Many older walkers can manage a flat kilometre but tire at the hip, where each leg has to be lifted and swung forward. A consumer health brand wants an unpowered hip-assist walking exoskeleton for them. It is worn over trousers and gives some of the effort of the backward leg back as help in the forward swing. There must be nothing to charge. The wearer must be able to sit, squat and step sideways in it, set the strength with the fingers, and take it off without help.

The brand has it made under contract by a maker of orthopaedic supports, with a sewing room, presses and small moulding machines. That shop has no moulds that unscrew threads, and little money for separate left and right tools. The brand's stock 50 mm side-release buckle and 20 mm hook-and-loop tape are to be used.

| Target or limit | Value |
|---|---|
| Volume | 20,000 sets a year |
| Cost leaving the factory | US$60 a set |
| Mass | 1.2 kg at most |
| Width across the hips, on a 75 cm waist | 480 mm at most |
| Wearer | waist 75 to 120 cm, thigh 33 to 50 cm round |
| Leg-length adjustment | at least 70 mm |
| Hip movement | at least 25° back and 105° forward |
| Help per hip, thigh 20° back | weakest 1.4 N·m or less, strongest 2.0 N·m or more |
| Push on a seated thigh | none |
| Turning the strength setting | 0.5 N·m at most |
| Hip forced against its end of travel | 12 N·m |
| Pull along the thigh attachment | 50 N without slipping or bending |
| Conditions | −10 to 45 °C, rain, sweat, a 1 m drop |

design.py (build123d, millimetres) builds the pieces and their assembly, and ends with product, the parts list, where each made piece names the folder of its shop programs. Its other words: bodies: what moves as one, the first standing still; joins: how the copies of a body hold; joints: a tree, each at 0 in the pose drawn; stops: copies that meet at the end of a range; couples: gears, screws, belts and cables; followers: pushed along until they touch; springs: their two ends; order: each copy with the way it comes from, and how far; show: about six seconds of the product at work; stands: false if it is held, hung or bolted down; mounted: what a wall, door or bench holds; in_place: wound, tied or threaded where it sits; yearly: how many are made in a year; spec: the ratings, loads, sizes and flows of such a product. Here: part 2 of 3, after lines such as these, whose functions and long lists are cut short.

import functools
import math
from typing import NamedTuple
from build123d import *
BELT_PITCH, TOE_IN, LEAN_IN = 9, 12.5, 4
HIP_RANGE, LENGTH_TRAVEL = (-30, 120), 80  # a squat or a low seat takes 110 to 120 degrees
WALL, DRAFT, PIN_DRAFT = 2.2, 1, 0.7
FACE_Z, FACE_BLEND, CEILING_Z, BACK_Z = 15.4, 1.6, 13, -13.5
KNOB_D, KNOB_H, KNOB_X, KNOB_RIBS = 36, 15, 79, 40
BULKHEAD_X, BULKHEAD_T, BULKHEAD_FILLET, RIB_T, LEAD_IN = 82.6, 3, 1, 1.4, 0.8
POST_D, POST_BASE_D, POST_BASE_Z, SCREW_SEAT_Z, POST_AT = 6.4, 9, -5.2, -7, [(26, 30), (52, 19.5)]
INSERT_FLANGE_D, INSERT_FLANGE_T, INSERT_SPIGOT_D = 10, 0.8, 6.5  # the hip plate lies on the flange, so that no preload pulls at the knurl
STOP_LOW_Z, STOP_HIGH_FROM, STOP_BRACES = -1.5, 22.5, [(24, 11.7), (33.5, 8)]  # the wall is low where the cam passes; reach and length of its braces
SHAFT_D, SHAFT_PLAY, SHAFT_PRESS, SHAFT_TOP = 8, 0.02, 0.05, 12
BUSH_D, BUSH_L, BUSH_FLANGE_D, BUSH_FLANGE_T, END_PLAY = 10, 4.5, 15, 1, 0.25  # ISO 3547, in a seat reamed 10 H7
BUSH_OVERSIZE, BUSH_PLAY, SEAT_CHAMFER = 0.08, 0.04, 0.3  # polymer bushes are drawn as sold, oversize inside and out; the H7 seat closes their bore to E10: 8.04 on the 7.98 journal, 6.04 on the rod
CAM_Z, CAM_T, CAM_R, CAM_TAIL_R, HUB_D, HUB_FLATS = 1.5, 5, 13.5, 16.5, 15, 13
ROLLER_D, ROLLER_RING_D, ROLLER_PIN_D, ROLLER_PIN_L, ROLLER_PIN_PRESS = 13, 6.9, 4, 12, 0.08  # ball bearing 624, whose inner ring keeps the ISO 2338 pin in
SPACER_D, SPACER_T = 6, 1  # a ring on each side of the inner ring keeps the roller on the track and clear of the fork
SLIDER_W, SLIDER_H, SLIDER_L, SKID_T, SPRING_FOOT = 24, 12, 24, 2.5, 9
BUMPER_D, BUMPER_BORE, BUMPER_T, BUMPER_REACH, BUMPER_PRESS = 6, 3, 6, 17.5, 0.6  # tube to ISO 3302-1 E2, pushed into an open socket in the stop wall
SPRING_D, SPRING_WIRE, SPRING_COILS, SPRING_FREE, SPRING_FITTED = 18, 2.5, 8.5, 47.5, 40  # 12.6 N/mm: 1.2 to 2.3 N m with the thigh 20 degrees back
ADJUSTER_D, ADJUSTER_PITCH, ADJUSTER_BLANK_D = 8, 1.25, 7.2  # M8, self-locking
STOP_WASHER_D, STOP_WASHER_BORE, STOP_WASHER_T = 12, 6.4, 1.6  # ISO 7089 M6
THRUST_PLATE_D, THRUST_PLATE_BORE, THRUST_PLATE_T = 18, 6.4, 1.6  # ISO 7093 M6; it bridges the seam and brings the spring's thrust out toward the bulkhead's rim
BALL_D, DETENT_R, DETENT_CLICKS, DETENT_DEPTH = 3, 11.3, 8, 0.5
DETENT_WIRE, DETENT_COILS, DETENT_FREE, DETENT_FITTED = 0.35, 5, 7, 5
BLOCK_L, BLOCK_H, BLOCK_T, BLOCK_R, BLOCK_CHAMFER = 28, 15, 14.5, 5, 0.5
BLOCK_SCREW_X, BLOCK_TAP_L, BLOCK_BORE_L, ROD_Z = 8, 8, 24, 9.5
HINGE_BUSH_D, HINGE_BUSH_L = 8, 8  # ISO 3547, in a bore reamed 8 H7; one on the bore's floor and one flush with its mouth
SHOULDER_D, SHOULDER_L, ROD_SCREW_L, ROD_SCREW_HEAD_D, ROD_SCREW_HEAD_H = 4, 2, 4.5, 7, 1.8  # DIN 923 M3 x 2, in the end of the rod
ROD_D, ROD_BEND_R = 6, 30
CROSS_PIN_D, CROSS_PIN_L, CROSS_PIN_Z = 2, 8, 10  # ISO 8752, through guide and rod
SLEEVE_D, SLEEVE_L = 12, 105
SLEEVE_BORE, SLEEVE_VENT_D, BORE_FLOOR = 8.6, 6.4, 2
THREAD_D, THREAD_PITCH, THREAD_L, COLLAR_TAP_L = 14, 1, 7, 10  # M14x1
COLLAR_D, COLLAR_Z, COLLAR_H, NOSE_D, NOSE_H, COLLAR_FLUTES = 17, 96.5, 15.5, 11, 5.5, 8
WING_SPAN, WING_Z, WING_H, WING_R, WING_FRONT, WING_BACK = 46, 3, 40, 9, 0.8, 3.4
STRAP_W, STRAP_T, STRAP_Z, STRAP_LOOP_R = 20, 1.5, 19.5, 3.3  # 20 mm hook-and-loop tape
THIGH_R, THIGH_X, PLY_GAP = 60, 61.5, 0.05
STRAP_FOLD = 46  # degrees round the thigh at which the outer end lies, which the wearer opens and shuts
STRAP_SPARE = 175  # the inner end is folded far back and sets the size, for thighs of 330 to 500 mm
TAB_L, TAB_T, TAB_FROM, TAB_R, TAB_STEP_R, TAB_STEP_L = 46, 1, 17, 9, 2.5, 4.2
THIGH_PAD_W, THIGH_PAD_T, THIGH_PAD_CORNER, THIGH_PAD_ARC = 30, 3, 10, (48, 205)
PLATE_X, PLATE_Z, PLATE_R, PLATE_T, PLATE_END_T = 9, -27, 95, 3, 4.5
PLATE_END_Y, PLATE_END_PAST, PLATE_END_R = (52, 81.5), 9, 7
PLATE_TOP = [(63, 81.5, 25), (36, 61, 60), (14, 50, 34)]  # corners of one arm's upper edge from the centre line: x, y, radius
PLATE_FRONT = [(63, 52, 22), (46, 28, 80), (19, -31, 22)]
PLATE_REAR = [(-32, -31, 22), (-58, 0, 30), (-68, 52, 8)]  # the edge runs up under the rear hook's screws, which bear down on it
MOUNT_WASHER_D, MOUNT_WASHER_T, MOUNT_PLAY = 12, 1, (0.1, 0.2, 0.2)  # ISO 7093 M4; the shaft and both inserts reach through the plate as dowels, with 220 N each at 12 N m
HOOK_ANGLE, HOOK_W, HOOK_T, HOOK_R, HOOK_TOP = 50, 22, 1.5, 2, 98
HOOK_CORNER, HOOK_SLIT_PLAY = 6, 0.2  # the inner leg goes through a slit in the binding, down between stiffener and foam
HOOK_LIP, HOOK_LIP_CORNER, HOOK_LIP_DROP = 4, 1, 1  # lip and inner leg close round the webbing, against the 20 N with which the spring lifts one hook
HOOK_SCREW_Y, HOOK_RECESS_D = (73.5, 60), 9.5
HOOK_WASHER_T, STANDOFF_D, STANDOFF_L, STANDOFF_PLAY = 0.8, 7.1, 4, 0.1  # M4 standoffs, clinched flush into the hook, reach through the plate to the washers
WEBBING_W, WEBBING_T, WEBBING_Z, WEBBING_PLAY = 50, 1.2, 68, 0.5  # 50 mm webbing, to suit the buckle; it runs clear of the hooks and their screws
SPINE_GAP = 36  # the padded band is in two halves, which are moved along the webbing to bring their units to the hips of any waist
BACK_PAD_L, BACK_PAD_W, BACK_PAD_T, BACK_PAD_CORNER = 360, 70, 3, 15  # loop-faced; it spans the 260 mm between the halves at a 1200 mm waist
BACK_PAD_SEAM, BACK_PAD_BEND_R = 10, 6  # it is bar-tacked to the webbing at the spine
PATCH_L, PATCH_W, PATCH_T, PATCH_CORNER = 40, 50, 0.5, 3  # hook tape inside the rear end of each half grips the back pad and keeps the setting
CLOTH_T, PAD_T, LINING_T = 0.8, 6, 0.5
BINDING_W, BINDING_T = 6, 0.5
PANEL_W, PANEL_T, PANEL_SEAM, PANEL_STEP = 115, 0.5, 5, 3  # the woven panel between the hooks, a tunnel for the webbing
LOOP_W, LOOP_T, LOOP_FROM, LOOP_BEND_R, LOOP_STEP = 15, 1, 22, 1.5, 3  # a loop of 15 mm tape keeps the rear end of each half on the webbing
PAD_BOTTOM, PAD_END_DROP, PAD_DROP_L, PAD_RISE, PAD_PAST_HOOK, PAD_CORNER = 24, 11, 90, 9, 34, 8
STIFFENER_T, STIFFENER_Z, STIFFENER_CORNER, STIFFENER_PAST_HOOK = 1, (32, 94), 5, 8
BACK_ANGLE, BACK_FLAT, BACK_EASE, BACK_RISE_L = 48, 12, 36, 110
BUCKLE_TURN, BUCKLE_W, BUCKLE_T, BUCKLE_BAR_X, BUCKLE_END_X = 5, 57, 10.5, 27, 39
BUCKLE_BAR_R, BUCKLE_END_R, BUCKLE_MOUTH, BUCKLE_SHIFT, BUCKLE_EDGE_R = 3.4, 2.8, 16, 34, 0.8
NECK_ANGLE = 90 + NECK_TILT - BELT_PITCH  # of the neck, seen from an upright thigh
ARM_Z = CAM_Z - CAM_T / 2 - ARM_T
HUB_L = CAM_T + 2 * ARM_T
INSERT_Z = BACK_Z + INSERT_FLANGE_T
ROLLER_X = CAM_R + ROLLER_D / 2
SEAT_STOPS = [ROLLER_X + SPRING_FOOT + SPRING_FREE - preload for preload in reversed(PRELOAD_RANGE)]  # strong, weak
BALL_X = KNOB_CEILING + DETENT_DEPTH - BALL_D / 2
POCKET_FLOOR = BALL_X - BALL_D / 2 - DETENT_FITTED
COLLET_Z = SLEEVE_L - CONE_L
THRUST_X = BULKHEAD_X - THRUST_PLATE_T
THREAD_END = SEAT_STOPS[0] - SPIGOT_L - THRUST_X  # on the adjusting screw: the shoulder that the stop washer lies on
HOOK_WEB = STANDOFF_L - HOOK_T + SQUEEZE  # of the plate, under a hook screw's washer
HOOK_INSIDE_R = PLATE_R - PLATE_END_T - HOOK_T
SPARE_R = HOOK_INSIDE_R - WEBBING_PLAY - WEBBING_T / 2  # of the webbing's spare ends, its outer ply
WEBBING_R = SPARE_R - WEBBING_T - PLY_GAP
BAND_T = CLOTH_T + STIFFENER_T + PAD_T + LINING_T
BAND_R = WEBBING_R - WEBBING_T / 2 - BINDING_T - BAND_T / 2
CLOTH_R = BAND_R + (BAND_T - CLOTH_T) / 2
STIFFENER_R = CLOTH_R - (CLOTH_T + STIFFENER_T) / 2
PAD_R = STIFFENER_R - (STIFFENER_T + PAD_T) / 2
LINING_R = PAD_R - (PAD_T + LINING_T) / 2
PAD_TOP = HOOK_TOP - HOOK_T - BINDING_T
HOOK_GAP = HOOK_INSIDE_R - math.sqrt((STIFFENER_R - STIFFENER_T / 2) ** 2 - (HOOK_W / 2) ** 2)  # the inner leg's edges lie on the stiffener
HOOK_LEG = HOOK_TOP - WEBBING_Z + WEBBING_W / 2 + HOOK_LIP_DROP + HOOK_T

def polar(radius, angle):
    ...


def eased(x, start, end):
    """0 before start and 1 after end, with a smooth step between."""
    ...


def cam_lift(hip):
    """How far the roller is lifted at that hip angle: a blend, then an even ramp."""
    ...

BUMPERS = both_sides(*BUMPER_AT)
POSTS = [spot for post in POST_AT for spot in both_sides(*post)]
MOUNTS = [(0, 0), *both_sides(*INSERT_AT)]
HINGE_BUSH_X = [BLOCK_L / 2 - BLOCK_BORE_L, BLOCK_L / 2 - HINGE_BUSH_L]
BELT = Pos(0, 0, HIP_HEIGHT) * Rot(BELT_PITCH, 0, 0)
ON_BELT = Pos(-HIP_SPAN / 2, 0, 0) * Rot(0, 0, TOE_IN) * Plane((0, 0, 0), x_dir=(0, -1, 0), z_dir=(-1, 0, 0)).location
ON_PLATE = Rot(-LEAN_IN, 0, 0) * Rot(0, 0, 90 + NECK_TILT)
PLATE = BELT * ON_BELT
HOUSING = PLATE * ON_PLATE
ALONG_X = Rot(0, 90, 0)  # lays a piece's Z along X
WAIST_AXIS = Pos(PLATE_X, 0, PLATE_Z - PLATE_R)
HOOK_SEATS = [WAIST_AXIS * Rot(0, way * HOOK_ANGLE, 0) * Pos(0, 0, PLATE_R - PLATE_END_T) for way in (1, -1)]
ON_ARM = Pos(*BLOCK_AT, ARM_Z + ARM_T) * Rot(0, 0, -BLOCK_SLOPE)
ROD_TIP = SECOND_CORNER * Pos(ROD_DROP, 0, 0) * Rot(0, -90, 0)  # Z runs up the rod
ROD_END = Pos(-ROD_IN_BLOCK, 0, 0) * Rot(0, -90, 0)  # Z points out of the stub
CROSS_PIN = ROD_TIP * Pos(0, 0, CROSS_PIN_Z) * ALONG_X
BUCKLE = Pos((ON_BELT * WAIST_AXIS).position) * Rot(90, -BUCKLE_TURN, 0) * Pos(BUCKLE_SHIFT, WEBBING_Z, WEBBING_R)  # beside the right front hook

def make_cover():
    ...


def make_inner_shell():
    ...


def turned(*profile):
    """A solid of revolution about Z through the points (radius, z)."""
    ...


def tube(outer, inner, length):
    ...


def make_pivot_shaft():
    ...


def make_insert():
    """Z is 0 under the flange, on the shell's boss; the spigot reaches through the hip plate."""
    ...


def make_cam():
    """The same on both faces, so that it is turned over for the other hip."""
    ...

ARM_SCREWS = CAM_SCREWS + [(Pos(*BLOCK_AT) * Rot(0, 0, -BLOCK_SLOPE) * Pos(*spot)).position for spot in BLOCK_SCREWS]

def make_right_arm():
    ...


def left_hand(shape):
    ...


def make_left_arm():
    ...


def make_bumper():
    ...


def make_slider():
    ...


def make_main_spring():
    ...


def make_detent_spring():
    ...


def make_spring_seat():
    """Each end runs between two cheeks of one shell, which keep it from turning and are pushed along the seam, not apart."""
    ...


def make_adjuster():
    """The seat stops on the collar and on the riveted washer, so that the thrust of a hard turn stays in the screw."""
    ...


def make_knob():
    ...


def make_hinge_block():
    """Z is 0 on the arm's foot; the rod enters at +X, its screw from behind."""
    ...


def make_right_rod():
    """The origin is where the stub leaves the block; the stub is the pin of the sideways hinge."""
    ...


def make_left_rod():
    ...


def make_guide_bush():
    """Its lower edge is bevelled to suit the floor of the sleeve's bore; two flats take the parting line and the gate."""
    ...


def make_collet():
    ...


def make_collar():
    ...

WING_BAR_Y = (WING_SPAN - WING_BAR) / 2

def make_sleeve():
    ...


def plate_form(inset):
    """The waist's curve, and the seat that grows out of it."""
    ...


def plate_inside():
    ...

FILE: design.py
def plate_trim():
    """The plate's outline, drawn out along the mould's pull; the arms' ends are cut square to the plate."""
    low, high = PLATE_END_Y
    corners = [(90, high, 0), *PLATE_TOP, *[(-x - 6, y, r) for x, y, r in reversed(PLATE_TOP)], (-90, high, 0), (-90, low, 0), *reversed(PLATE_REAR), *reversed(PLATE_FRONT), (90, low, 0)]
    with BuildPart() as part:
        with BuildSketch(Plane((PLATE_X, 0, -5))) as outline:
            Polygon(*[corner[:2] for corner in corners], align=None)
            for x, y, radius in corners:
                if radius:
                    fillet(outline.vertices().sort_by_distance((x, y))[0], radius)
        extrude(amount=-80, taper=DRAFT * 0.6)
        for way, seat in zip((1, -1), HOOK_SEATS):
            with BuildSketch(Plane(seat).offset(-12)):
                with Locations((way * (PLATE_END_PAST + 20 - PLATE_END_R), (low + high) / 2)):
                    Rectangle(40, 60)
                with Locations((way * (PLATE_END_PAST - 20), (low + high) / 2)):
                    RectangleRounded(40, high - low + 1, PLATE_END_R + 0.5, mode=Mode.SUBTRACT)
            extrude(amount=30, mode=Mode.SUBTRACT)
    return part.part


HOOKS = [seat * Pos(0, HOOK_TOP, 0) * Rot(0, 0, -90) for seat in HOOK_SEATS]
HOOK_SCREWS = [seat * Pos(0, y, HOOK_WEB) for seat in HOOK_SEATS for y in HOOK_SCREW_Y]
MOUNT_SCREWS = [Pos(x, y, BACK_Z - PLATE_T) * Rot(180, 0, 0) for x, y in MOUNTS]
PLATE_HOLES = [*[(place, STANDOFF_D + STANDOFF_PLAY) for place in HOOK_SCREWS],
               *[(ON_PLATE * place, d + play) for place, d, play in zip(MOUNT_SCREWS, (SHAFT_D, INSERT_SPIGOT_D, INSERT_SPIGOT_D), MOUNT_PLAY)]]


def screw_recess(way):
    """The recess for an M4 button head and its washer, about its floor; it runs out toward the hip, along the mould's pull."""
    run_out = PLATE_END_T * math.tan(math.radians(HOOK_ANGLE + 2 * DRAFT))
    with BuildPart() as part:
        with BuildSketch():
            SlotCenterToCenter(0.5, HOOK_RECESS_D)
        with BuildSketch(Plane((-way * run_out / 2, 0, PLATE_END_T))):
            SlotCenterToCenter(0.5 + run_out, HOOK_RECESS_D + 0.5)
        loft()
    return part.part


@functools.cache
def plate_skin():
    """All that lies under the plate's outer face."""
    with BuildPart() as part:
        add(plate_form(0))
        for way, places in ((1, HOOK_SCREWS[:2]), (-1, HOOK_SCREWS[2:])):
            with Locations(*places):
                add(screw_recess(way), mode=Mode.SUBTRACT)
    return part.part


@functools.cache
def plate_moulding():
    with BuildPart() as part:
        add(plate_skin())
        add(plate_inside(), mode=Mode.SUBTRACT)
        add(plate_trim(), mode=Mode.INTERSECT)
    return part.part


@functools.cache
def make_right_hip_plate():
    with BuildPart() as part:
        add(plate_moulding())
        for place, d in PLATE_HOLES:
            with Locations(place):
                Hole(d / 2, PLATE_END_T)
    return part.part


def make_left_hip_plate():
    return left_hand(make_right_hip_plate())


def make_belt_hook():
    """X runs down the outer leg from the hook's top, Z outward from the face that lies on the plate."""
    depth, lip = HOOK_GAP + 2 * HOOK_T, HOOK_T + HOOK_LIP
    with BuildPart() as part:
        with BuildSketch(Plane.XZ) as profile:
            Polygon((0, 0), (0, -depth), (HOOK_LEG, -depth), (HOOK_LEG, HOOK_T - depth), (HOOK_T, HOOK_T - depth), (HOOK_T, -HOOK_T),
                    (HOOK_LEG - HOOK_T, -HOOK_T), (HOOK_LEG - HOOK_T, -lip), (HOOK_LEG, -lip), (HOOK_LEG, 0), align=None)
            fillet(profile.vertices().group_by(Axis.X)[1], HOOK_R)
            fillet(profile.vertices().group_by(Axis.X)[0], HOOK_R + HOOK_T)
            fillet(profile.vertices().sort_by_distance((HOOK_LEG - HOOK_T, -HOOK_T))[0], HOOK_R)
            fillet(profile.vertices().sort_by_distance((HOOK_LEG, 0))[0], HOOK_R + HOOK_T)
        extrude(amount=HOOK_W / 2, both=True)
        fillet(part.edges().filter_by(Axis.Z).filter_by_position(Axis.Z, -depth, HOOK_T - depth).group_by(Axis.X)[-1], HOOK_CORNER)
        fillet(part.edges().filter_by(Axis.X).filter_by_position(Axis.Z, -lip - 0.1, -lip + 0.1), HOOK_LIP_CORNER)
        with Locations(*[(HOOK_TOP - y, 0) for y in HOOK_SCREW_Y]):
            Hole(STANDOFF_D / 2, HOOK_T + 1)
    return part.part


# ---------------------------------------------------------------- Belt and straps
class Run(NamedTuple):
    """A strip standing on edge: where its middle starts, its heading, and its steps (length, turn in degrees; 0 is straight)."""
    start: Vector
    heading: float
    steps: list

    @property
    def length(self):
        return sum(length for length, _ in self.steps)

    def at(self, distance):
        """The point and the heading that far along."""
        point, heading = self.start, self.heading
        for length, turn in self.steps:
            gone = min(max(distance, 0), length)
            swing = turn * gone / length
            chord = 2 * length / math.radians(turn) * math.sin(math.radians(swing / 2)) if turn else gone
            point, heading, distance = point + polar(chord, heading + swing / 2), heading + swing, distance - length
        return point, heading

    def mirrored(self):
        """The same strip on the wearer's other side."""
        return Run(Vector(-self.start.X, self.start.Y), 180 - self.heading, [(length, -turn) for length, turn in self.steps])


def taut(circles, first, last, tails=(2, 2)):
    """A strip pulled tight round circles (centre, radius; negative for a right turn), from one heading to another, with straight tails."""
    headings, straights = [first], []
    for (a, ra), (b, rb) in zip(circles, circles[1:]):
        gap = b - a
        straights.append(math.sqrt(gap.length ** 2 - (rb - ra) ** 2))
        headings.append(math.degrees(math.atan2(gap.Y, gap.X) - math.atan2(rb - ra, straights[-1])))
    steps = [(tails[0], 0)]
    for (_, radius), before, after, straight in zip(circles, headings, headings[1:] + [last], straights + [tails[1]]):
        turn = math.copysign((after - before) * math.copysign(1, radius) % 360, radius)
        steps += [(radius * math.radians(turn), turn), (straight, 0)]
    centre, radius = circles[0]
    return Run(centre + polar(radius, first - 90) - polar(tails[0], first), first, steps)


def strip(run, thickness, low, high, corner=0):
    """A strip of even width along the run, with rounded corners at its ends."""
    with BuildPart() as part:
        with BuildSketch(Plane.XY.offset(low)):
            with BuildLine():
                for way in (90, -90):
                    edge = lambda s: run.at(s)[0] + polar(thickness / 2, run.at(s)[1] + way)
                    gone = 0
                    for length, turn in run.steps:
                        ThreePointArc(edge(gone), edge(gone + length / 2), edge(gone + length)) if turn else Line(edge(gone), edge(gone + length))
                        gone += length
                for end in (0, run.length):
                    Line(*[run.at(end)[0] + polar(thickness / 2, run.at(end)[1] + way) for way in (90, -90)])
            make_face()
        extrude(amount=high - low, dir=(0, 0, 1))
        if corner:
            fillet(end_edges(part, run, thickness), corner)
    return part.part


def end_edges(part, run, thickness):
    ends = [run.at(0)[0], run.at(run.length)[0]]
    across = part.edges().filter_by(lambda e: abs(e.length - thickness) < 0.01)
    return across.filter_by(lambda e: any(math.dist(tuple(e.center())[:2], tuple(end)[:2]) < 0.01 for end in ends))


def waist_circles(radius):
    """Anticlockwise from the left hip round the back to the right hip."""
    hip = Vector(-(ON_BELT * WAIST_AXIS).position.X, (ON_BELT * WAIST_AXIS).position.Y)
    back = hip - polar(BACK_EASE, BACK_ANGLE) + polar(BACK_FLAT, BACK_ANGLE + 90)
    left = [(hip, radius), (back, radius + BACK_EASE)]
    return left + [(Vector(-centre.X, centre.Y), r) for centre, r in reversed(left)]


def band_run(radius, grow=0.0):
    """A layer of the padded band's left half, from its front end to the spine, and that much longer at each end."""
    hip, back = waist_circles(radius)[:2]
    front_hook = 90 - TOE_IN - HOOK_ANGLE  # the belt's heading there
    return taut([hip, back], front_hook - math.degrees((PAD_PAST_HOOK - PAD_CORNER) / BAND_R), 180, (PAD_CORNER + 1 + grow, back[0].X - SPINE_GAP / 2 + grow))


BAND_RUN, CLOTH_RUN, PAD_RUN, LINING_RUN = (band_run(radius) for radius in (BAND_R, CLOTH_R, PAD_R, LINING_R))
STIFFENER_RUN = taut([(Vector(), STIFFENER_R)], -HOOK_ANGLE - STIFFENER_PAST_HOOK, HOOK_ANGLE + STIFFENER_PAST_HOOK, (STIFFENER_CORNER + 1,) * 2)


def webbing_run():
    """Round the waist and through both ladder locks; each spare end slides freely through that side's hooks and panel.
    For waists of 750 to 1200 mm the ends are let out, and the halves of the band are moved apart on the back pad by half as much. The size is set once, before the aid is put on."""
    bar, tuck = BUCKLE_BAR_R + WEBBING_T / 2, BUCKLE_END_R + WEBBING_T / 2
    at = lambda x, z: (BUCKLE * Pos(x, -WEBBING_Z, z)).position
    ladder = lambda way: [(at(way * BUCKLE_END_X, WEBBING_T + PLY_GAP + tuck), tuck), (at(way * BUCKLE_BAR_X, bar), -bar)]
    left, *_, right = [(centre, -SPARE_R) for centre, _ in waist_circles(0)]
    circles = [left, *ladder(1), *waist_circles(WEBBING_R), *reversed(ladder(-1)), right]
    return taut(circles, BACK_ANGLE - 90, 90 - BACK_ANGLE, (BACK_FLAT - 2, BACK_FLAT - 2))


WEBBING_RUN = webbing_run()


def belt_edges(run, distance):
    """The padded band's lower and upper edge: it dips at its front end, and rises between the hooks and over the back."""
    tail = BAND_RUN.steps[0][0]
    along = tail - run.steps[0][0]  # as measured on the band's middle
    for (length, turn), (middle, _) in zip(run.steps, BAND_RUN.steps):
        along, distance = along + min(max(distance, 0), length) * (middle / length if turn else 1), distance - length
    hooks = [PAD_PAST_HOOK + 1, PAD_PAST_HOOK + 1 + BAND_R * math.radians(2 * HOOK_ANGLE)]
    clear = HOOK_W / 2 + 1
    between = min(max((along - hooks[0] - clear) / (hooks[1] - hooks[0] - 2 * clear), 0), 1)
    rise = math.sin(math.pi * between) ** 1.5 + eased(along, hooks[1] + clear, hooks[1] + BACK_RISE_L)
    return PAD_BOTTOM - PAD_END_DROP * (1 - eased(along, tail, PAD_DROP_L)), PAD_TOP + PAD_RISE * rise


@functools.cache
def belt_layer(radius, thickness, grow=0.0, count=50):
    """A layer of the left half, cut to the band's outline or that much larger all round."""
    run = band_run(radius, grow)
    with BuildPart(mode=Mode.PRIVATE) as outline:
        for k in range(count + 1):
            distance = run.length * k / count
            (point, heading), (low, high) = run.at(distance), belt_edges(run, distance)
            past_end = polar(2 * ((k == count) - (k == 0)), heading)
            with BuildSketch(Plane(point + past_end + Vector(0, 0, low - grow), x_dir=polar(1, heading + 90), z_dir=polar(1, heading))):
                Rectangle(2 * BAND_T, high - low + 2 * grow, align=(Align.CENTER, Align.MIN))
        loft()
    with BuildPart() as part:
        add(strip(run, thickness, 0, PAD_TOP + 2 * PAD_RISE))
        add(outline.part, mode=Mode.INTERSECT)
        for end, way in ((0, -1), (run.length, 1)):  # round corners
            (point, heading), (low, high), radius = run.at(end), belt_edges(run, end), PAD_CORNER + grow
            with BuildSketch(Plane(point + Vector(0, 0, (low + high) / 2), x_dir=polar(way, heading), z_dir=polar(1, heading - 90))):
                Rectangle(2 * radius, 2 * PAD_TOP)
                RectangleRounded(4 * radius, high - low + 2 * grow + 0.1, radius + 0.05, align=(Align.MAX, Align.CENTER), mode=Mode.SUBTRACT)
            extrude(amount=BAND_T, both=True, mode=Mode.SUBTRACT)
    return part.part


def right_half(shape):
    with BuildPart() as part:
        add(shape)
        mirror(about=Plane.YZ, mode=Mode.REPLACE)
    return part.part


def make_left_outer_cloth():
    return belt_layer(CLOTH_R, CLOTH_T)


def make_right_outer_cloth():
    return right_half(make_left_outer_cloth())


def make_left_waist_pad():
    return belt_layer(PAD_R, PAD_T)


def make_right_waist_pad():
    return right_half(make_left_waist_pad())


def make_left_lining():
    return belt_layer(LINING_R, LINING_T)


def make_right_lining():
    return right_half(make_left_lining())


@functools.cache
def make_left_binding():
    """Tape that the sewing machine folds over the edge of all layers as it stitches through them. Two bar-tacked slits take the hooks and place them along the band."""
    with BuildPart(mode=Mode.PRIVATE) as slits:
        with Locations(*[ON_BELT * hook * Pos(0, 0, -HOOK_GAP - HOOK_T) for hook in HOOKS]):
            Box(2 * (HOOK_T + HOOK_R), HOOK_W + 2 * HOOK_SLIT_PLAY, 2 * (HOOK_T + HOOK_SLIT_PLAY))
        mirror(about=Plane.YZ, mode=Mode.REPLACE)
    with BuildPart() as part:
        add(belt_layer(BAND_R, BAND_T + 2 * BINDING_T, BINDING_T))
        add(belt_layer(BAND_R, BAND_T + 4 * BINDING_T, -BINDING_W), mode=Mode.SUBTRACT)
        add(belt_layer(BAND_R, BAND_T), mode=Mode.SUBTRACT)
        add(slits.part, mode=Mode.SUBTRACT)
    return part.part


def make_right_binding():
    return right_half(make_left_binding())


def make_stiffener():
    """Sewn to the back of the outer cloth; it carries both hooks."""
    return strip(STIFFENER_RUN, STIFFENER_T, *STIFFENER_Z, corner=STIFFENER_CORNER)


PANEL_X = (WEBBING_Z - WEBBING_W / 2 - PANEL_T - PANEL_STEP - PANEL_SEAM, PAD_TOP + BINDING_T)


def panel_form(grow=0.0):
    """What the panel lies on: its lower seam on the cloth, its middle on both plies of webbing, its upper seam on the binding."""
    (low, high), cloth = PANEL_X, CLOTH_R + CLOTH_T / 2
    with BuildPart() as part:
        with BuildSketch(Plane.XZ):
            Polygon((0, 1), (0, cloth), (low + PANEL_SEAM, cloth), (low + PANEL_SEAM + PANEL_STEP, HOOK_INSIDE_R), (WEBBING_Z + WEBBING_W / 2, HOOK_INSIDE_R),
                    (high - 2 * BINDING_T, cloth + BINDING_T), (low + high, cloth + BINDING_T), (low + high, 1), align=None)
            if grow:
                offset(amount=grow)
        revolve(axis=Axis.X)
    return part.part


def make_hip_panel():
    """X runs up the waist's axis, Z outward."""
    with BuildPart() as part:
        with Locations((PANEL_X[0], 0, PLATE_R / 2)):
            Box(PANEL_X[1] - PANEL_X[0], PANEL_W, PLATE_R / 2, align=(Align.MIN, Align.CENTER, Align.MIN))
        add(panel_form(PANEL_T), mode=Mode.INTERSECT)
        add(panel_form(), mode=Mode.SUBTRACT)
    return part.part


def loop_run():
    """X runs up the band, Y outward from its middle. Both ends are caught in the binding's seam."""
    seam, bridge = BAND_T / 2 + BINDING_T + LOOP_T / 2, WEBBING_R - BAND_R + WEBBING_T / 2 + WEBBING_PLAY + LOOP_T / 2
    low, high = WEBBING_Z - WEBBING_W / 2, WEBBING_Z + WEBBING_W / 2
    foot, shoulder = (lambda x: (Vector(x, seam + LOOP_BEND_R), LOOP_BEND_R)), (lambda x: (Vector(x, bridge - LOOP_BEND_R), -LOOP_BEND_R))
    return taut([foot(low - LOOP_STEP), shoulder(low), shoulder(high), foot(high + LOOP_STEP)], 0, 0, (low - LOOP_STEP - PAD_BOTTOM, PAD_TOP + PAD_RISE - high - LOOP_STEP))


LOOP_RUN = loop_run()
LOOPS = [Plane(point, x_dir=(0, 0, 1), z_dir=polar(way, heading)).location
         for way, (point, heading) in zip((-1, 1), (run.at(run.length - LOOP_FROM) for run in (BAND_RUN.mirrored(), BAND_RUN)))]

def back_pad_run():
    """It lies inside both halves, and steps out between their ends to the webbing."""
    radius = BAND_R - BAND_T / 2 - BINDING_T - BACK_PAD_T / 2
    hip, back = waist_circles(radius)[:2]
    inner = back[0].Y + back[1]
    outer = inner - radius + WEBBING_R - (WEBBING_T + BACK_PAD_T) / 2
    left = [hip, back, (Vector(SPINE_GAP / 2 - BINDING_T, inner + BACK_PAD_BEND_R), -BACK_PAD_BEND_R), (Vector(BACK_PAD_SEAM / 2, outer - BACK_PAD_BEND_R), BACK_PAD_BEND_R)]
    circles = left + [(Vector(-centre.X, centre.Y), r) for centre, r in reversed(left)]
    starting_at = lambda first: taut(circles, first, -first, (BACK_PAD_CORNER + 1,) * 2)
    return starting_at(90 + math.degrees((starting_at(90).length - BACK_PAD_L) / 2 / radius))


def patch_run():
    """On the left half's lining, just inside the binding of its rear end."""
    centre, radius = waist_circles(LINING_R - (LINING_T + PATCH_T) / 2)[1]
    tails = (PATCH_CORNER + 1, centre.X - SPINE_GAP / 2 - BINDING_W - 1)
    return taut([(centre, radius)], 180 - math.degrees((PATCH_L - sum(tails)) / radius), 180, tails)


BACK_PAD_RUN, PATCH_RUN = back_pad_run(), patch_run()
AT_WEBBING = Pos(0, 0, WEBBING_Z)


def make_back_pad():
    return strip(BACK_PAD_RUN, BACK_PAD_T, -BACK_PAD_W / 2, BACK_PAD_W / 2, corner=BACK_PAD_CORNER)


def make_hook_patch():
    return strip(PATCH_RUN, PATCH_T, -PATCH_W / 2, PATCH_W / 2, corner=PATCH_CORNER)


def make_belt_loop():
    return strip(LOOP_RUN, LOOP_T, -LOOP_W / 2, LOOP_W / 2)


def make_webbing():
    return strip(WEBBING_RUN, WEBBING_T, WEBBING_Z - WEBBING_W / 2, WEBBING_Z + WEBBING_W / 2)


THIGH = Vector(THIGH_X, 0)
WING_BARS = [Vector((WING_BACK - WING_FRONT) / 2, way * WING_BAR_Y) for way in (-1, 1)]  # inner and outer side of the leg
FOLD_R = THIGH_R + STRAP_T + PLY_GAP
STRAP_RUN = taut([(THIGH, -FOLD_R), (WING_BARS[0], -STRAP_LOOP_R), (THIGH, THIGH_R), (WING_BARS[1], -STRAP_LOOP_R), (THIGH, -FOLD_R)], 90 + STRAP_SPARE, 90 - STRAP_FOLD)
THIGH_PAD_RUN = taut([(THIGH, THIGH_R - (STRAP_T + THIGH_PAD_T) / 2)], THIGH_PAD_ARC[0] - 90, THIGH_PAD_ARC[1] - 90, (3, 3))


def tab_run():
    """Sewn on each folded end of the strap; past that end it steps down, and its hooks take the loops on the strap's outside."""
    (lead, _), (_, fold), _ = STRAP_RUN.steps[-3:]
    (end, heading), ply = STRAP_RUN.at(STRAP_RUN.length), (STRAP_T + TAB_T) / 2
    edge = end + polar(ply - TAB_STEP_R, heading + 90)
    landing = THIGH + (edge + polar(TAB_STEP_L, heading) - THIGH).normalized() * (THIGH_R + ply + TAB_STEP_R + PLY_GAP)
    circles = [(THIGH, -FOLD_R - ply), (edge, -TAB_STEP_R), (landing, TAB_STEP_R), (THIGH, -THIGH_R - ply)]
    ending_at = lambda last: taut(circles, heading - fold, last, (lead - TAB_FROM, 2))
    trial = heading - 20
    return ending_at(trial - math.degrees((TAB_L - ending_at(trial).length) / (THIGH_R + ply)))


TAB_RUN = tab_run()
TABS = [Location(), Pos(THIGH) * Rot(0, 0, STRAP_SPARE - STRAP_FOLD) * Pos(-THIGH) * Rot(180, 0, 0)]  # outer and inner end


def make_leg_strap():
    return strip(STRAP_RUN, STRAP_T, -STRAP_W / 2, STRAP_W / 2)


def make_hook_tab():
    return strip(TAB_RUN, TAB_T, -STRAP_W / 2, STRAP_W / 2, corner=TAB_R)


def make_thigh_pad():
    return strip(THIGH_PAD_RUN, THIGH_PAD_T, -THIGH_PAD_W / 2, THIGH_PAD_W / 2, corner=THIGH_PAD_CORNER)


# ---------------------------------------------------------------- Bought parts
def buckle_ladder(way, start):
    """The side rails and the two bars that the webbing is threaded round, for 50 mm webbing."""
    slot, end = WEBBING_W + 1, BUCKLE_END_X + BUCKLE_END_R
    with BuildPart() as part:
        with BuildSketch(Plane.XY.offset(-WEBBING_T / 2)) as frame:
            with Locations((way * (start + end) / 2, 0)):
                Rectangle(end - start, BUCKLE_W)
            fillet(frame.vertices().group_by(Axis.X)[-1 if way > 0 else 0], 2)
            with Locations((way * (BUCKLE_BAR_X + 13), 0)):
                Rectangle(38, slot, mode=Mode.SUBTRACT)
        extrude(amount=BUCKLE_T)
        fillet(part.edges().filter_by(lambda e: abs(e.center().Y) > BUCKLE_W / 2 - 0.1).group_by(Axis.Z)[-1], 1)
        with BuildSketch(Plane.XZ):
            with Locations((way * BUCKLE_BAR_X, BUCKLE_BAR_R + WEBBING_T / 2)):
                Circle(BUCKLE_BAR_R)
            with Locations((way * BUCKLE_END_X, BUCKLE_END_R + 1.5 * WEBBING_T + PLY_GAP)):
                Circle(BUCKLE_END_R)
        extrude(amount=slot / 2 + 1, both=True)
    return part.part


def make_buckle_socket():
    with BuildPart() as part:
        add(buckle_ladder(-1, -BUCKLE_MOUTH))
        with BuildSketch(Plane.XY.offset(-5)) as notches:
            Polygon((-12, BUCKLE_W / 2 + 1), (-8, 18), (8, 18), (15, BUCKLE_W / 2 + 1), align=None)
            fillet(notches.vertices().group_by(Axis.Y)[0], 2.5)
            mirror(about=Plane.XZ)
        extrude(amount=20, dir=(0, 0, 1), mode=Mode.SUBTRACT)
        fillet(part.edges(Select.NEW).group_by(Axis.Z)[-1], BUCKLE_EDGE_R)
        with BuildSketch(Plane.YZ.offset(BUCKLE_MOUTH)):
            with Locations((0, (BUCKLE_T - WEBBING_T) / 2)):
                Rectangle(WEBBING_W - 1, BUCKLE_T - 4)
        extrude(amount=-33, mode=Mode.SUBTRACT)
    return part.part


def make_buckle_plug():
    with BuildPart() as part:
        add(buckle_ladder(1, BUCKLE_MOUTH))
        with BuildSketch(Plane.XY.offset(1.5)):
            Polygon((BUCKLE_MOUTH + 1, 20), (BUCKLE_MOUTH + 1, 16), (-14, 17), (-14, 21), (-8, 24), (-4, 26.5), (5, 26.5), (9, 24), (8, 20.5), align=None)
            mirror(about=Plane.XZ)
            with Locations((BUCKLE_MOUTH + 1, 0)):
                Rectangle(30, 8, align=(Align.MAX, Align.CENTER))
        extrude(amount=BUCKLE_T - 4.5, dir=(0, 0, 1))
    return part.part


def screw(d, length, head_d, head_h, key):
    """A button or pan head screw: the origin is under the head. key: across the flats of its socket, or 0 for a cross recess."""
    with BuildPart() as part:
        with BuildSketch(Plane.XZ):
            with BuildLine():
                Polyline((0.3 * head_d, head_h), (0, head_h), (0, -length), (d / 2 - 0.4, -length), (d / 2, 0.4 - length), (d / 2, 0), (head_d / 2, 0), (head_d / 2, 0.2 * head_h))
                RadiusArc((head_d / 2, 0.2 * head_h), (0.3 * head_d, head_h), -0.55 * head_d)
            make_face()
        revolve(axis=Axis.Z)
        with BuildSketch(Plane.XY.offset(head_h)):
            RegularPolygon(key / 2, 6, major_radius=False) if key else [Rectangle(d, 0.7, rotation=turn) for turn in (0, 90)]
        extrude(amount=-0.6 * head_h, mode=Mode.SUBTRACT)
    return part.part


def countersunk_screw(length):
    """ISO 10642 M3"""
    with BuildPart() as part:
        add(turned((0, 0), (3.36, 0), (1.5, -1.86), (1.5, 0.3 - length), (1.2, -length), (0, -length)))
        with BuildSketch():
            RegularPolygon(1, 6, major_radius=False)
        extrude(amount=-1.3, mode=Mode.SUBTRACT)
    return part.part


def make_shell_screw():
    """Thread-forming 2.9x16"""
    with BuildPart() as part:
        add(screw(2.9, 13.6, 5.5, 2.4, 0))
        add(turned((0, -16), (0.3, -16), (1.45, -13.7), (1.45, -13), (0, -13)))
    return part.part


def pin(d, length):
    return turned((0, 0), (0.4 * d, 0), (d / 2, d / 10), (d / 2, length - d / 10), (0.4 * d, length), (0, length))


def make_rod_screw():
    """DIN 923 M3 x 2: the origin is on the shoulder that seats on the rod."""
    top = SHOULDER_L + ROD_SCREW_HEAD_H
    with BuildPart() as part:
        add(turned((0, -ROD_SCREW_L), (1.2, -ROD_SCREW_L), (1.5, 0.3 - ROD_SCREW_L), (1.5, 0), (SHOULDER_D / 2, 0), (SHOULDER_D / 2, SHOULDER_L),
                   (ROD_SCREW_HEAD_D / 2, SHOULDER_L), (ROD_SCREW_HEAD_D / 2, top), (0, top)))
        with Locations((0, 0, top)):
            Box(ROD_SCREW_HEAD_D + 1, 0.8, ROD_SCREW_HEAD_H, mode=Mode.SUBTRACT)
    return part.part


def make_pivot_bush():
    """Z is 0 under the flange."""
    bore, skin = (SHAFT_D + BUSH_PLAY + BUSH_OVERSIZE) / 2, (BUSH_D + BUSH_OVERSIZE) / 2
    return turned((bore, -BUSH_L), (skin - 0.3, -BUSH_L), (skin, 0.5 - BUSH_L), (skin, 0), (BUSH_FLANGE_D / 2, 0), (BUSH_FLANGE_D / 2, BUSH_FLANGE_T), (bore, BUSH_FLANGE_T))


def make_hinge_bush():
    bore, skin = (ROD_D + BUSH_PLAY + BUSH_OVERSIZE) / 2, (HINGE_BUSH_D + BUSH_OVERSIZE) / 2
    return turned((bore, 0), (skin - 0.4, 0), (skin, 0.8), (skin, HINGE_BUSH_L - 0.8), (skin - 0.4, HINGE_BUSH_L), (bore, HINGE_BUSH_L))


def make_ball():
    with BuildPart() as part:
        Sphere(BALL_D / 2)
    return part.part


# ---------------------------------------------------------------- The wearer's stance
class Side(NamedTuple):
    """Angles from standing upright; extension from the shortest leg; the sleeve's turn on the rod; the strap's slant in its slots, sideways and fore and aft."""
    name: str
    hip: float
    spread: float
    extension: float
    swivel: float
    slant: tuple

    def at(self, place):
        """The place on this side: every piece is even about its own XZ plane, or has a left-hand twin."""
        if self.name == "right":
            return place
        plane = Plane(place)
        origin, x, z = (Vector(-v.X, v.Y, v.Z) for v in (plane.origin, plane.x_dir, plane.z_dir))
        return Plane(origin, x_dir=x, z_dir=z).location

    def flipped(self, place):
        """The same for a piece that is turned over for the left side."""
        return self.at(place) * Rot(0 if self.name == "right" else 180, 0, 0)

    @property
    def arm(self):
        return HOUSING * Rot(0, 0, self.hip - NECK_ANGLE)

    @property
    def block(self):
        return self.arm * ON_ARM

    @property
    def rod(self):
        return self.block * Pos(BLOCK_L / 2, 0, ROD_Z) * Rot(-self.spread, 0, 0)

    @property
    def sleeve(self):
        return self.rod * ROD_TIP * Pos(0, 0, -self.extension) * Rot(0, 0, self.swivel)

    @property
    def strap(self):
        return self.sleeve * Pos(WING_BARS[0].X, 0, STRAP_Z) * Rot(-self.slant[0], -self.slant[1], 0) * Pos(-WING_BARS[0].X, 0, 0)

    @property
    def slider(self):
        return HOUSING * Pos(ROLLER_X + cam_lift(self.hip), 0, 0)

    @property
    def seat_x(self):
        return ROLLER_X + cam_lift(self.hip) + SPRING_FOOT + SPRING_FITTED


RIGHT, LEFT = SIDES = Side("right", -6, -2, 65, -166, (4, 3.5)), Side("left", 15, 6, 67.5, -137, (0, 0))


def on_neck(x, y=0):
    """A place on the neck's axis, with Z toward the knob."""
    return HOUSING * Pos(x, y, 0) * ALONG_X


if __name__ == "__main__":
    inner_shell, cover, knob, shaft, cam, bush, bumper = make_inner_shell(), make_cover(), make_knob(), make_pivot_shaft(), make_cam(), make_pivot_bush(), make_bumper()
    slider, main_spring, seat, adjuster, detent_spring, ball = make_slider(), make_main_spring(), make_spring_seat(), make_adjuster(), make_detent_spring(), make_ball()
    block, hinge_bush, guide, collet, collar, sleeve = make_hinge_block(), make_hinge_bush(), make_guide_bush(), make_collet(), make_collar(), make_sleeve()
    hook, stiffener, panel, loop = make_belt_hook(), make_stiffener(), make_hip_panel(), make_belt_loop()
    strap, tab, thigh_pad, patch = make_leg_strap(), make_hook_tab(), make_thigh_pad(), make_hook_patch()
    hook_screw, mount_screw, rod_screw, shell_screw = screw(4, 5, 7.6, 2.2, 2.5), screw(4, 8, 7.6, 2.2, 2.5), make_rod_screw(), make_shell_screw()
    arm_screw, knob_screw, insert, standoff = countersunk_screw(8), countersunk_screw(10), make_insert(), tube(STANDOFF_D, 4, STANDOFF_L)
    roller, roller_ring, roller_pin = tube(ROLLER_D, ROLLER_RING_D + 0.1, CAM_T), tube(ROLLER_RING_D, ROLLER_PIN_D, CAM_T), pin(ROLLER_PIN_D, ROLLER_PIN_L)
    spacer, cross_pin = tube(SPACER_D, ROLLER_PIN_D + 0.1, SPACER_T), pin(CROSS_PIN_D, CROSS_PIN_L)
    thrust_plate, stop_washer = tube(THRUST_PLATE_D, THRUST_PLATE_BORE, THRUST_PLATE_T), tube(STOP_WASHER_D, STOP_WASHER_BORE, STOP_WASHER_T)
    hook_washer, mount_washer = tube(9, 4.3, HOOK_WASHER_T), tube(MOUNT_WASHER_D, 4.3, MOUNT_WASHER_T)
    over = Rot(180, 0, 0)
    assembly = Compound(children=[
        BELT * make_right_waist_pad(),  # Right waist pad-1
        BELT * make_left_waist_pad(),  # Left waist pad-1
        BELT * make_right_outer_cloth(),  # Right outer cloth-1
        BELT * make_left_outer_cloth(),  # Left outer cloth-1
        BELT * make_right_lining(),  # Right lining-1
        BELT * make_left_lining(),  # Left lining-1
        BELT * make_right_binding(),  # Right binding-1
        BELT * make_left_binding(),  # Left binding-1
        *[s.at(PLATE * WAIST_AXIS * Rot(0, 0, 90)) * panel for s in SIDES],  # Hip panel
        *[BELT * place * loop for place in LOOPS],  # Belt loop
        *[BELT * AT_WEBBING * Rot(0, turn, 0) * patch for turn in (180, 0)],  # Hook patch
        BELT * AT_WEBBING * make_back_pad(),  # Back pad-1
        BELT * make_webbing(),  # Waist webbing-1
        BELT * BUCKLE * make_buckle_socket(),  # Buckle socket-1
        BELT * BUCKLE * make_buckle_plug(),  # Buckle plug-1
        *[BELT * Pos(centre) * Rot(0, 0, turn) * stiffener for (centre, _), turn in zip(waist_circles(0)[::-3], (270 + TOE_IN, 90 - TOE_IN))],  # Belt stiffener
        PLATE * make_right_hip_plate(),  # Right hip plate-1
        LEFT.at(PLATE) * make_left_hip_plate(),  # Left hip plate-1
        *[s.at(PLATE * place) * hook for s in SIDES for place in HOOKS],  # Belt hook
        *[s.at(PLATE * place * Pos(0, 0, -HOOK_WEB - HOOK_T)) * standoff for s in SIDES for place in HOOK_SCREWS],  # Standoff
        *[s.at(PLATE * place) * hook_washer for s in SIDES for place in HOOK_SCREWS],  # Hook washer
        *[s.at(PLATE * place * Pos(0, 0, HOOK_WASHER_T)) * hook_screw for s in SIDES for place in HOOK_SCREWS],  # Hook screw
        *[s.at(HOUSING * place) * mount_washer for s in SIDES for place in MOUNT_SCREWS],  # Mounting washer
        *[s.at(HOUSING * place * Pos(0, 0, MOUNT_WASHER_T)) * mount_screw for s in SIDES for place in MOUNT_SCREWS],  # Mounting screw
        *[s.at(HOUSING) * inner_shell for s in SIDES],  # Inner shell
        *[s.at(HOUSING) * cover for s in SIDES],  # Cover
        *[s.at(HOUSING * Pos(x, y, INSERT_Z) * over) * insert for s in SIDES for x, y in MOUNTS[1:]],  # Insert
        *[s.at(HOUSING * Pos(x, y, SCREW_SEAT_Z) * over) * shell_screw for s in SIDES for x, y in POSTS],  # Shell screw
        *[s.at(HOUSING * Pos(x, y, STOP_LOW_Z - BUMPER_T)) * bumper for s in SIDES for x, y in BUMPERS],  # Bumper
        *[s.at(HOUSING) * shaft for s in SIDES],  # Pivot shaft
        *[s.flipped(s.arm * Pos(0, 0, CAM_Z)) * cam for s in SIDES],  # Cam
        *[s.at(s.arm * Pos(0, 0, CAM_Z) * end * Pos(0, 0, HUB_L / 2)) * bush for s in SIDES for end in (over, Location())],  # Pivot bush
        RIGHT.arm * Pos(0, 0, ARM_Z) * make_right_arm(),  # Right arm-1
        LEFT.at(LEFT.arm * Pos(0, 0, ARM_Z)) * make_left_arm(),  # Left arm-1
        *[s.at(s.arm * Pos(spot.X, spot.Y, ARM_Z) * over) * arm_screw for s in SIDES for spot in ARM_SCREWS],  # Arm screw
        *[s.at(s.slider) * slider for s in SIDES],  # Slider
        *[s.at(s.slider * Pos(0, 0, CAM_Z - CAM_T / 2)) * roller for s in SIDES],  # Roller
        *[s.at(s.slider * Pos(0, 0, CAM_Z - CAM_T / 2)) * roller_ring for s in SIDES],  # Roller inner ring
        *[s.at(s.slider * Pos(0, 0, CAM_Z) * end * Pos(0, 0, CAM_T / 2)) * spacer for s in SIDES for end in (over, Location())],  # Roller spacer
        *[s.at(s.slider * Pos(0, 0, CAM_Z - ROLLER_PIN_L / 2)) * roller_pin for s in SIDES],  # Roller pin
        *[s.at(on_neck(s.seat_x - SPRING_FITTED)) * main_spring for s in SIDES],  # Main spring
        *[s.at(on_neck(s.seat_x) * Rot(0, 0, 90)) * seat for s in SIDES],  # Spring seat
        *[s.at(on_neck(THRUST_X)) * adjuster for s in SIDES],  # Adjusting screw
        *[s.at(on_neck(THRUST_X)) * thrust_plate for s in SIDES],  # Thrust washer
        *[s.at(on_neck(THRUST_X + THREAD_END - STOP_WASHER_T)) * stop_washer for s in SIDES],  # Stop washer
        *[s.at(on_neck(POCKET_FLOOR, DETENT_R)) * detent_spring for s in SIDES],  # Detent spring
        *[s.at(on_neck(BALL_X, DETENT_R)) * ball for s in SIDES],  # Detent ball
        *[s.at(on_neck(KNOB_X)) * knob for s in SIDES],  # Knob
        *[s.at(on_neck(KNOB_X + KNOB_H)) * knob_screw for s in SIDES],  # Knob screw
        *[s.at(s.block) * block for s in SIDES],  # Hinge block
        *[s.at(s.block * Pos(x, 0, ROD_Z) * ALONG_X) * hinge_bush for s in SIDES for x in HINGE_BUSH_X],  # Hinge bush
        RIGHT.rod * make_right_rod(),  # Right thigh rod-1
        LEFT.at(LEFT.rod) * make_left_rod(),  # Left thigh rod-1
        *[s.at(s.rod * ROD_END) * rod_screw for s in SIDES],  # Rod screw
        *[s.at(s.rod * CROSS_PIN * Pos(0, 0, -CROSS_PIN_L / 2)) * cross_pin for s in SIDES],  # Cross pin
        *[s.at(s.rod * ROD_TIP * Pos(0, 0, BORE_FLOOR)) * guide for s in SIDES],  # Guide bush
        *[s.at(s.sleeve) * sleeve for s in SIDES],  # Sleeve
        *[s.at(s.sleeve * Pos(0, 0, COLLET_Z)) * collet for s in SIDES],  # Collet
        *[s.at(s.sleeve * Pos(0, 0, COLLAR_Z)) * collar for s in SIDES],  # Collar
        *[s.flipped(s.strap) * strap for s in SIDES],  # Leg strap
        *[s.flipped(s.strap) * end * tab for s in SIDES for end in TABS],  # Hook tab
        *[s.flipped(s.strap) * thigh_pad for s in SIDES],  # Thigh pad
    ])


def made(name, material, finish, **more):
    return {name: {"folder": name.lower().replace(" ", "_"), "material": material, "finish": finish, **more}}


def bought(name, what, finish, **more):
    return {name: {"bought": what, "finish": finish, **more}}


def stainless(name, what, finish="stainless steel", **more):
    """Rain reaches the works through the arm's slot, and sweat every screw."""
    return bought(name, what, finish, **{"material": "stainless steel 304", **more})


def locked(name, size, **more):
    """A screw that every step shakes. It is locked by a nylon patch, since liquid lock would crack the polycarbonate."""
    return stainless(name, f"{size} A2, nylon patch", BLACK_STAINLESS, **more)


def thread(male, d, pitch, start, end):
    return {"male": male, "d": d, "pitch": pitch, "from": [0, 0, start], "to": [0, 0, end]}


def copies(side, piece, each=1):
    """The names of that side's copies of a piece."""
    first = SIDES.index(side) * each + 1
    return [f"{piece}-{first + k}" for k in range(each)]


def one(side, piece):
    return copies(side, piece)[0]


def handed(side, piece):
    return f"{side.name.capitalize()} {piece}-1"


def spot(side, place):
    return [round(v, 3) for v in side.at(place).position]


def way(side, place, direction):
    """A direction of the right side's frame, on this side."""
    ends = [side.at(place * Pos(end)).position for end in ((0, 0, 0), direction)]
    return [round(v, 6) for v in ends[1] - ends[0]]


def turn(side, place, direction):
    """An axis of rotation: its sense is reversed in the mirror."""
    return way(side, place, direction if side is RIGHT else -Vector(direction))


def bodies(s):
    return {
        f"{s.name} arm": [handed(s, "arm"), one(s, "Cam"), one(s, "Hinge block"), *copies(s, "Hinge bush", 2), *copies(s, "Pivot bush", 2), *copies(s, "Arm screw", 4)],
        f"{s.name} rod": [handed(s, "thigh rod"), one(s, "Cross pin"), one(s, "Guide bush"), one(s, "Rod screw")],
        f"{s.name} sleeve": [one(s, piece) for piece in ("Sleeve", "Collet", "Leg strap", "Thigh pad")] + copies(s, "Hook tab", 2),
        f"{s.name} collar": [one(s, "Collar")],
        f"{s.name} slider": [one(s, piece) for piece in ("Slider", "Roller pin", "Roller inner ring")] + copies(s, "Roller spacer", 2),
        f"{s.name} roller": [one(s, "Roller")],
        f"{s.name} knob": [one(s, piece) for piece in ("Knob", "Adjusting screw", "Knob screw", "Stop washer")],
        f"{s.name} seat": [one(s, "Spring seat")],
        f"{s.name} detent": [one(s, "Detent ball")],
    }


def joints(s):
    def joint(name, kind, on, moves, place, axis, **more):
        axis = (way if kind == "slide" else turn)(s, place, axis)
        on = on if on == "frame" else f"{s.name} {on}"
        return {"name": f"{s.name} {name}", "type": kind, "on": on, "moves": f"{s.name} {moves}", "at": spot(s, place), "axis": axis, **more}

    seat_travel, other = [stop - s.seat_x for stop in SEAT_STOPS], LEFT if s is RIGHT else RIGHT
    return [
        # Hip and spread keep no setting: the wearer's thigh moves and holds them, and taken off they hang. The thigh is the load
        joint("hip", "hinge", "frame", "arm", HOUSING, (0, 0, 1), range=[end - s.hip for end in HIP_RANGE], holds_by="load"),
        # The rod has no stop for a crossed or spread leg to force: with the other frame swung out of its way it turns all round
        joint("spread", "hinge", "arm", "rod", s.rod, (-1, 0, 0), holds_by="load",
              after={f"{s.name} hip": RIGHT.hip - s.hip, f"{other.name} hip": HIP_RANGE[1] - other.hip}),
        joint("length", "slide", "rod", "sleeve", s.sleeve * Pos(0, 0, COLLET_Z), (0, 0, -1), range=[-s.extension, LENGTH_TRAVEL - s.extension],
              after={f"{s.name} collar": 180}, holds_by=[one(s, "Collet"), handed(s, "thigh rod")]),
        {**joint("collar", "screw", "sleeve", "collar", s.sleeve * Pos(0, 0, SLEEVE_L), (0, 0, 1), range=[0, 360 * (SLEEVE_L - COLLAR_Z) / THREAD_PITCH], pitch=THREAD_PITCH,
                 comes_out=True, holds_by=[one(s, "Collar"), one(s, "Collet")]), "axis": way(s, s.sleeve, (0, 0, 1))},
        joint("follower", "slide", "frame", "slider", s.slider, (1, 0, 0), range=[-cam_lift(s.hip), cam_lift(HIP_RANGE[0]) - cam_lift(s.hip)]),
        joint("roller", "hinge", "slider", "roller", s.slider * Pos(0, 0, CAM_Z), (0, 0, 1)),
        {**joint("knob", "hinge", "frame", "knob", on_neck(BULKHEAD_X), (0, 0, 1), range=[-360 * end / ADJUSTER_PITCH for end in reversed(seat_travel)],
                 holds_by=[one(s, "Detent ball"), one(s, "Knob")]), "axis": way(s, HOUSING, (1, 0, 0))},
        joint("preload", "slide", "frame", "seat", on_neck(s.seat_x), (0, 0, 1), range=seat_travel),
        joint("detent", "slide", "frame", "detent", on_neck(BALL_X, DETENT_R), (0, 0, 1), range=[-DETENT_DEPTH, 0]),
    ]


def stops(s):
    ends = [("hip", HIP_RANGE[0] - s.hip, handed(s, "arm"), copies(s, "Bumper", 2)[0]),
            ("hip", HIP_RANGE[1] - s.hip, handed(s, "arm"), copies(s, "Bumper", 2)[1]),
            ("length", -s.extension, one(s, "Guide bush"), one(s, "Sleeve")),
            ("length", LENGTH_TRAVEL - s.extension, one(s, "Guide bush"), one(s, "Collet")),
            *[("preload", stop - s.seat_x, one(s, "Spring seat"), one(s, piece)) for stop, piece in zip(SEAT_STOPS, ("Stop washer", "Adjusting screw"))]]
    return [{"joint": f"{s.name} {name}", "at": at, "between": [a, b]} for name, at, a, b in ends]


def springs(s):
    return [
        {"copy": one(s, "Main spring"), "from": [f"{s.name} slider", spot(s, on_neck(s.seat_x - SPRING_FITTED))], "to": [f"{s.name} seat", spot(s, on_neck(s.seat_x))]},
        {"copy": one(s, "Detent spring"), "from": ["frame", spot(s, on_neck(POCKET_FLOOR, DETENT_R))],
         "to": [f"{s.name} detent", spot(s, on_neck(POCKET_FLOOR + DETENT_FITTED, DETENT_R))]},
    ]


def joins(s):
    shell = one(s, "Inner shell")
    return [
        # The back pad is sewn to the webbing and each half is fastened to the back pad, so the units keep their places when the belt is open.
        [one(s, "Hook patch"), handed(s, "lining"), "sew"],
        [one(s, "Hook patch"), "Back pad-1", "sew"],
        *[[handed(s, "binding"), piece, "sew"] for piece in (handed(s, "outer cloth"), handed(s, "lining"), one(s, "Belt loop"))],
        [handed(s, "waist pad"), handed(s, "lining"), "glue"],  # laminated flat; the binding's seam also goes through the foam
        *[[one(s, piece), handed(s, "outer cloth"), "sew"] for piece in ("Belt stiffener", "Hip panel")],
        [one(s, "Pivot shaft"), shell, "press"],  # a mounting screw draws its collar down on the shell
        *[[insert, shell, "press"] for insert in copies(s, "Insert", 2)],  # knurled, and melted in
        *[[bumper, shell, "press"] for bumper in copies(s, "Bumper", 2)],
        *[[standoff, copies(s, "Belt hook", 2)[k // 2], "press"] for k, standoff in enumerate(copies(s, "Standoff", 4))],  # clinched after anodising, on a flat anvil between the hook's legs
        *[[bush, one(s, "Cam"), "press"] for bush in copies(s, "Pivot bush", 2)],
        *[[bush, one(s, "Hinge block"), "press"] for bush in copies(s, "Hinge bush", 2)],
        [one(s, "Roller pin"), one(s, "Slider"), "press"],
        [one(s, "Roller pin"), one(s, "Roller inner ring"), "press"],
        [one(s, "Adjusting screw"), one(s, "Knob"), "press"],  # on a straight knurl
        [one(s, "Adjusting screw"), one(s, "Stop washer"), "stake"],
        [one(s, "Cross pin"), handed(s, "thigh rod"), "press"],
        [one(s, "Leg strap"), one(s, "Sleeve"), "tie"],  # each end is turned round its bar and fastened back on the strap
        *[[tab, one(s, "Leg strap"), "sew"] for tab in copies(s, "Hook tab", 2)],  # at one end; the other is the hook-and-loop closure, which the wearer peels open
        [one(s, "Thigh pad"), one(s, "Leg strap"), "sew"],
    ]

def order(s):
    """One side: its half of the band and its unit, which is built on the bench and then hung in the band."""
    def put(names, place=None, direction=None, travel=25):
        names = [names] if isinstance(names, str) else names
        return {"put": names, **({"from": way(s, place, direction), "travel": travel} if direction else {})}

    def group(name, *steps):
        return {"group": f"{s.name} {name}", "steps": list(steps)}

    out, body_side, neck, up, down = (0, 0, 1), (0, 0, -1), (1, 0, 0), (0, 0, 1), (0, 0, -1)
    arm_screws, bushes, hooks = copies(s, "Arm screw", 4), copies(s, "Pivot bush", 2), copies(s, "Belt hook", 2)
    sideways = lambda seat: [[reach * v for v in way(s, PLATE * seat, direction)] for reach, direction in ((STANDOFF_L + 1, body_side), (HOOK_W, neck))]
    return [
        group("hub", put(handed(s, "arm")), put(one(s, "Cam"), HOUSING, out), put(arm_screws[:2], HOUSING, body_side),
              put(bushes[0], HOUSING, body_side), put(bushes[1], HOUSING, out)),
        group("follower", put(one(s, "Slider")), put([one(s, "Roller"), one(s, "Roller inner ring")], HOUSING, (-1, 0, 0)),
              put(copies(s, "Roller spacer", 2), HOUSING, (-1, 0, 0)), put(one(s, "Roller pin"), HOUSING, out)),
        group("adjuster", put(one(s, "Adjusting screw")), put(one(s, "Spring seat"), HOUSING, (-1, 0, 0)),
              put(one(s, "Stop washer"), HOUSING, (-1, 0, 0)), put(one(s, "Thrust washer"), HOUSING, neck)),
        # The works are laid in with the seat run back to the screw's collar and the arm forward on the cam's dwell. The spring is squeezed on its two pilots
        # by its least preload, until the thrust washer drops in front of the bulkhead; the knob loads it further only once the cover is screwed down.
        # Cam track, rails, thread and thrust washer get 1 g of water-resistant silicone grease with PTFE, which leaves polycarbonate and nitrile unharmed.
        group("works", put(f"@{s.name} follower"), put(one(s, "Main spring"), HOUSING, neck), put(f"@{s.name} adjuster", HOUSING, neck)),
        group("hinge", put(one(s, "Hinge block")), *[put(bush, s.block, (1, 0, 0), 35) for bush in copies(s, "Hinge bush", 2)]),
        group("leg", put(handed(s, "thigh rod")), put(f"@{s.name} hinge", s.rod, (-1, 0, 0), 35), put(one(s, "Rod screw"), s.rod * ROD_END, up),
              put(one(s, "Collar"), s.sleeve, down, 50), put(one(s, "Collet"), s.sleeve, down, 40),
              put(one(s, "Guide bush"), s.sleeve, down, 30), put(one(s, "Cross pin"), s.rod * CROSS_PIN, up), put(one(s, "Sleeve"), s.sleeve, down, 50)),
        *[group(f"hook {k + 1}", put(hooks[k]), {"put": copies(s, "Standoff", 4)[2 * k:2 * k + 2], "path": sideways(place)}) for k, place in enumerate(HOOK_SEATS)],
        group("hanger", put(handed(s, "hip plate")),
              *[step for k, place in enumerate(HOOK_SEATS) for step in (put(f"@{s.name} hook {k + 1}", PLATE * place, body_side),
                *[put(copies(s, piece, 4)[2 * k:2 * k + 2], PLATE * place, out) for piece in ("Hook washer", "Hook screw")])]),
        group("unit", put(one(s, "Inner shell")), put(copies(s, "Insert", 2), HOUSING, body_side), put(one(s, "Pivot shaft"), HOUSING, out),
              put(copies(s, "Bumper", 2), HOUSING, out), put(f"@{s.name} hub", HOUSING, out, 35), put(f"@{s.name} works", HOUSING, out, 35),
              put(one(s, "Cover"), HOUSING, out, 30),
              put(copies(s, "Shell screw", 4), HOUSING, body_side), put(one(s, "Detent spring"), HOUSING, neck), put(one(s, "Detent ball"), HOUSING, neck),
              put(one(s, "Knob"), HOUSING, neck), put(one(s, "Knob screw"), HOUSING, neck), put(f"@{s.name} leg", HOUSING, out), put(arm_screws[2:], HOUSING, body_side),
              put(f"@{s.name} hanger", HOUSING, body_side), *[put(copies(s, piece, 3), HOUSING, body_side) for piece in ("Mounting washer", "Mounting screw")]),
        group("band", put(handed(s, "outer cloth")), put(one(s, "Belt stiffener"), BELT, up, 110),
              *[put(handed(s, layer), BELT, up, 110) for layer in ("waist pad", "lining")], {"put": [handed(s, "binding")], "in_place": "wound"},
              put(one(s, "Hip panel"), PLATE, out, 40), put(one(s, "Belt loop"), BELT, (0, 1, 0)), put(one(s, "Hook patch"), BELT, (0, -1, 0))),
        put(f"@{s.name} band", BELT, (-1, 0, 0), 30),
        put(f"@{s.name} unit", PLATE, (0, 1, 0), 70),
        {"put": [one(s, "Leg strap")], "in_place": "threaded"},
        # Pad and tabs are sewn to the strap while it lies flat, and go round the thigh with it
        {"put": [one(s, "Thigh pad")], "in_place": "wound"},
        {"put": copies(s, "Hook tab", 2), "in_place": "wound"},
    ]


def for_both(parts):
    return [item for side in SIDES for item in parts(side)]


def both(seconds, **moves):
    return {"move": {f"{s.name} {joint}": to for s in SIDES for joint, to in moves.items()}, "seconds": seconds}


def stride(seconds, hips, spreads=(0, 0)):
    """The right and the left leg's angles, from standing upright."""
    return {"move": {name: to for s, hip, spread in zip(SIDES, hips, spreads) for name, to in ((f"{s.name} hip", hip - s.hip), (f"{s.name} spread", spread - s.spread))},
            "seconds": seconds}


SHELL_GREY, CLOTH, BLACK_STAINLESS = "#3b3c3e plastic", "#1b1b1e fabric", "#232426 stainless steel"

product = {
    "name": "Passive hip-assist walking exoskeleton",
    "yearly": 20000,
    "pieces": {
        **made("Right waist pad", "foam", CLOTH),
        **made("Left waist pad", "foam", CLOTH),
        **made("Right outer cloth", "fabric", "#242427 fabric"),
        **made("Left outer cloth", "fabric", "#242427 fabric"),
        **made("Right lining", "fabric", CLOTH),
        **made("Left lining", "fabric", CLOTH),
        **bought("Right binding", "polyester binding tape 22 mm, a length for the right half", CLOTH, material="fabric"),
        **bought("Left binding", "polyester binding tape 22 mm, a length for the left half", CLOTH, material="fabric"),
        **made("Hip panel", "fabric", "#303033 fabric"),
        **made("Belt loop", "fabric", CLOTH),
        **made("Hook patch", "fabric", CLOTH),
        **made("Back pad", "foam", CLOTH),  # neoprene, sold with loop fabric on one face and jersey on the other
        **made("Waist webbing", "fabric", CLOTH),
        **made("Belt stiffener", "PP", "#2a2a2d plastic"),
        **bought("Buckle socket", "side-release buckle for 50 mm webbing", "#1e1f22 plastic", material="acetal (POM)"),
        **bought("Buckle plug", "side-release buckle for 50 mm webbing", "#1e1f22 plastic", material="acetal (POM)"),
        **made("Right hip plate", "PC", "#2e2f31 plastic"),
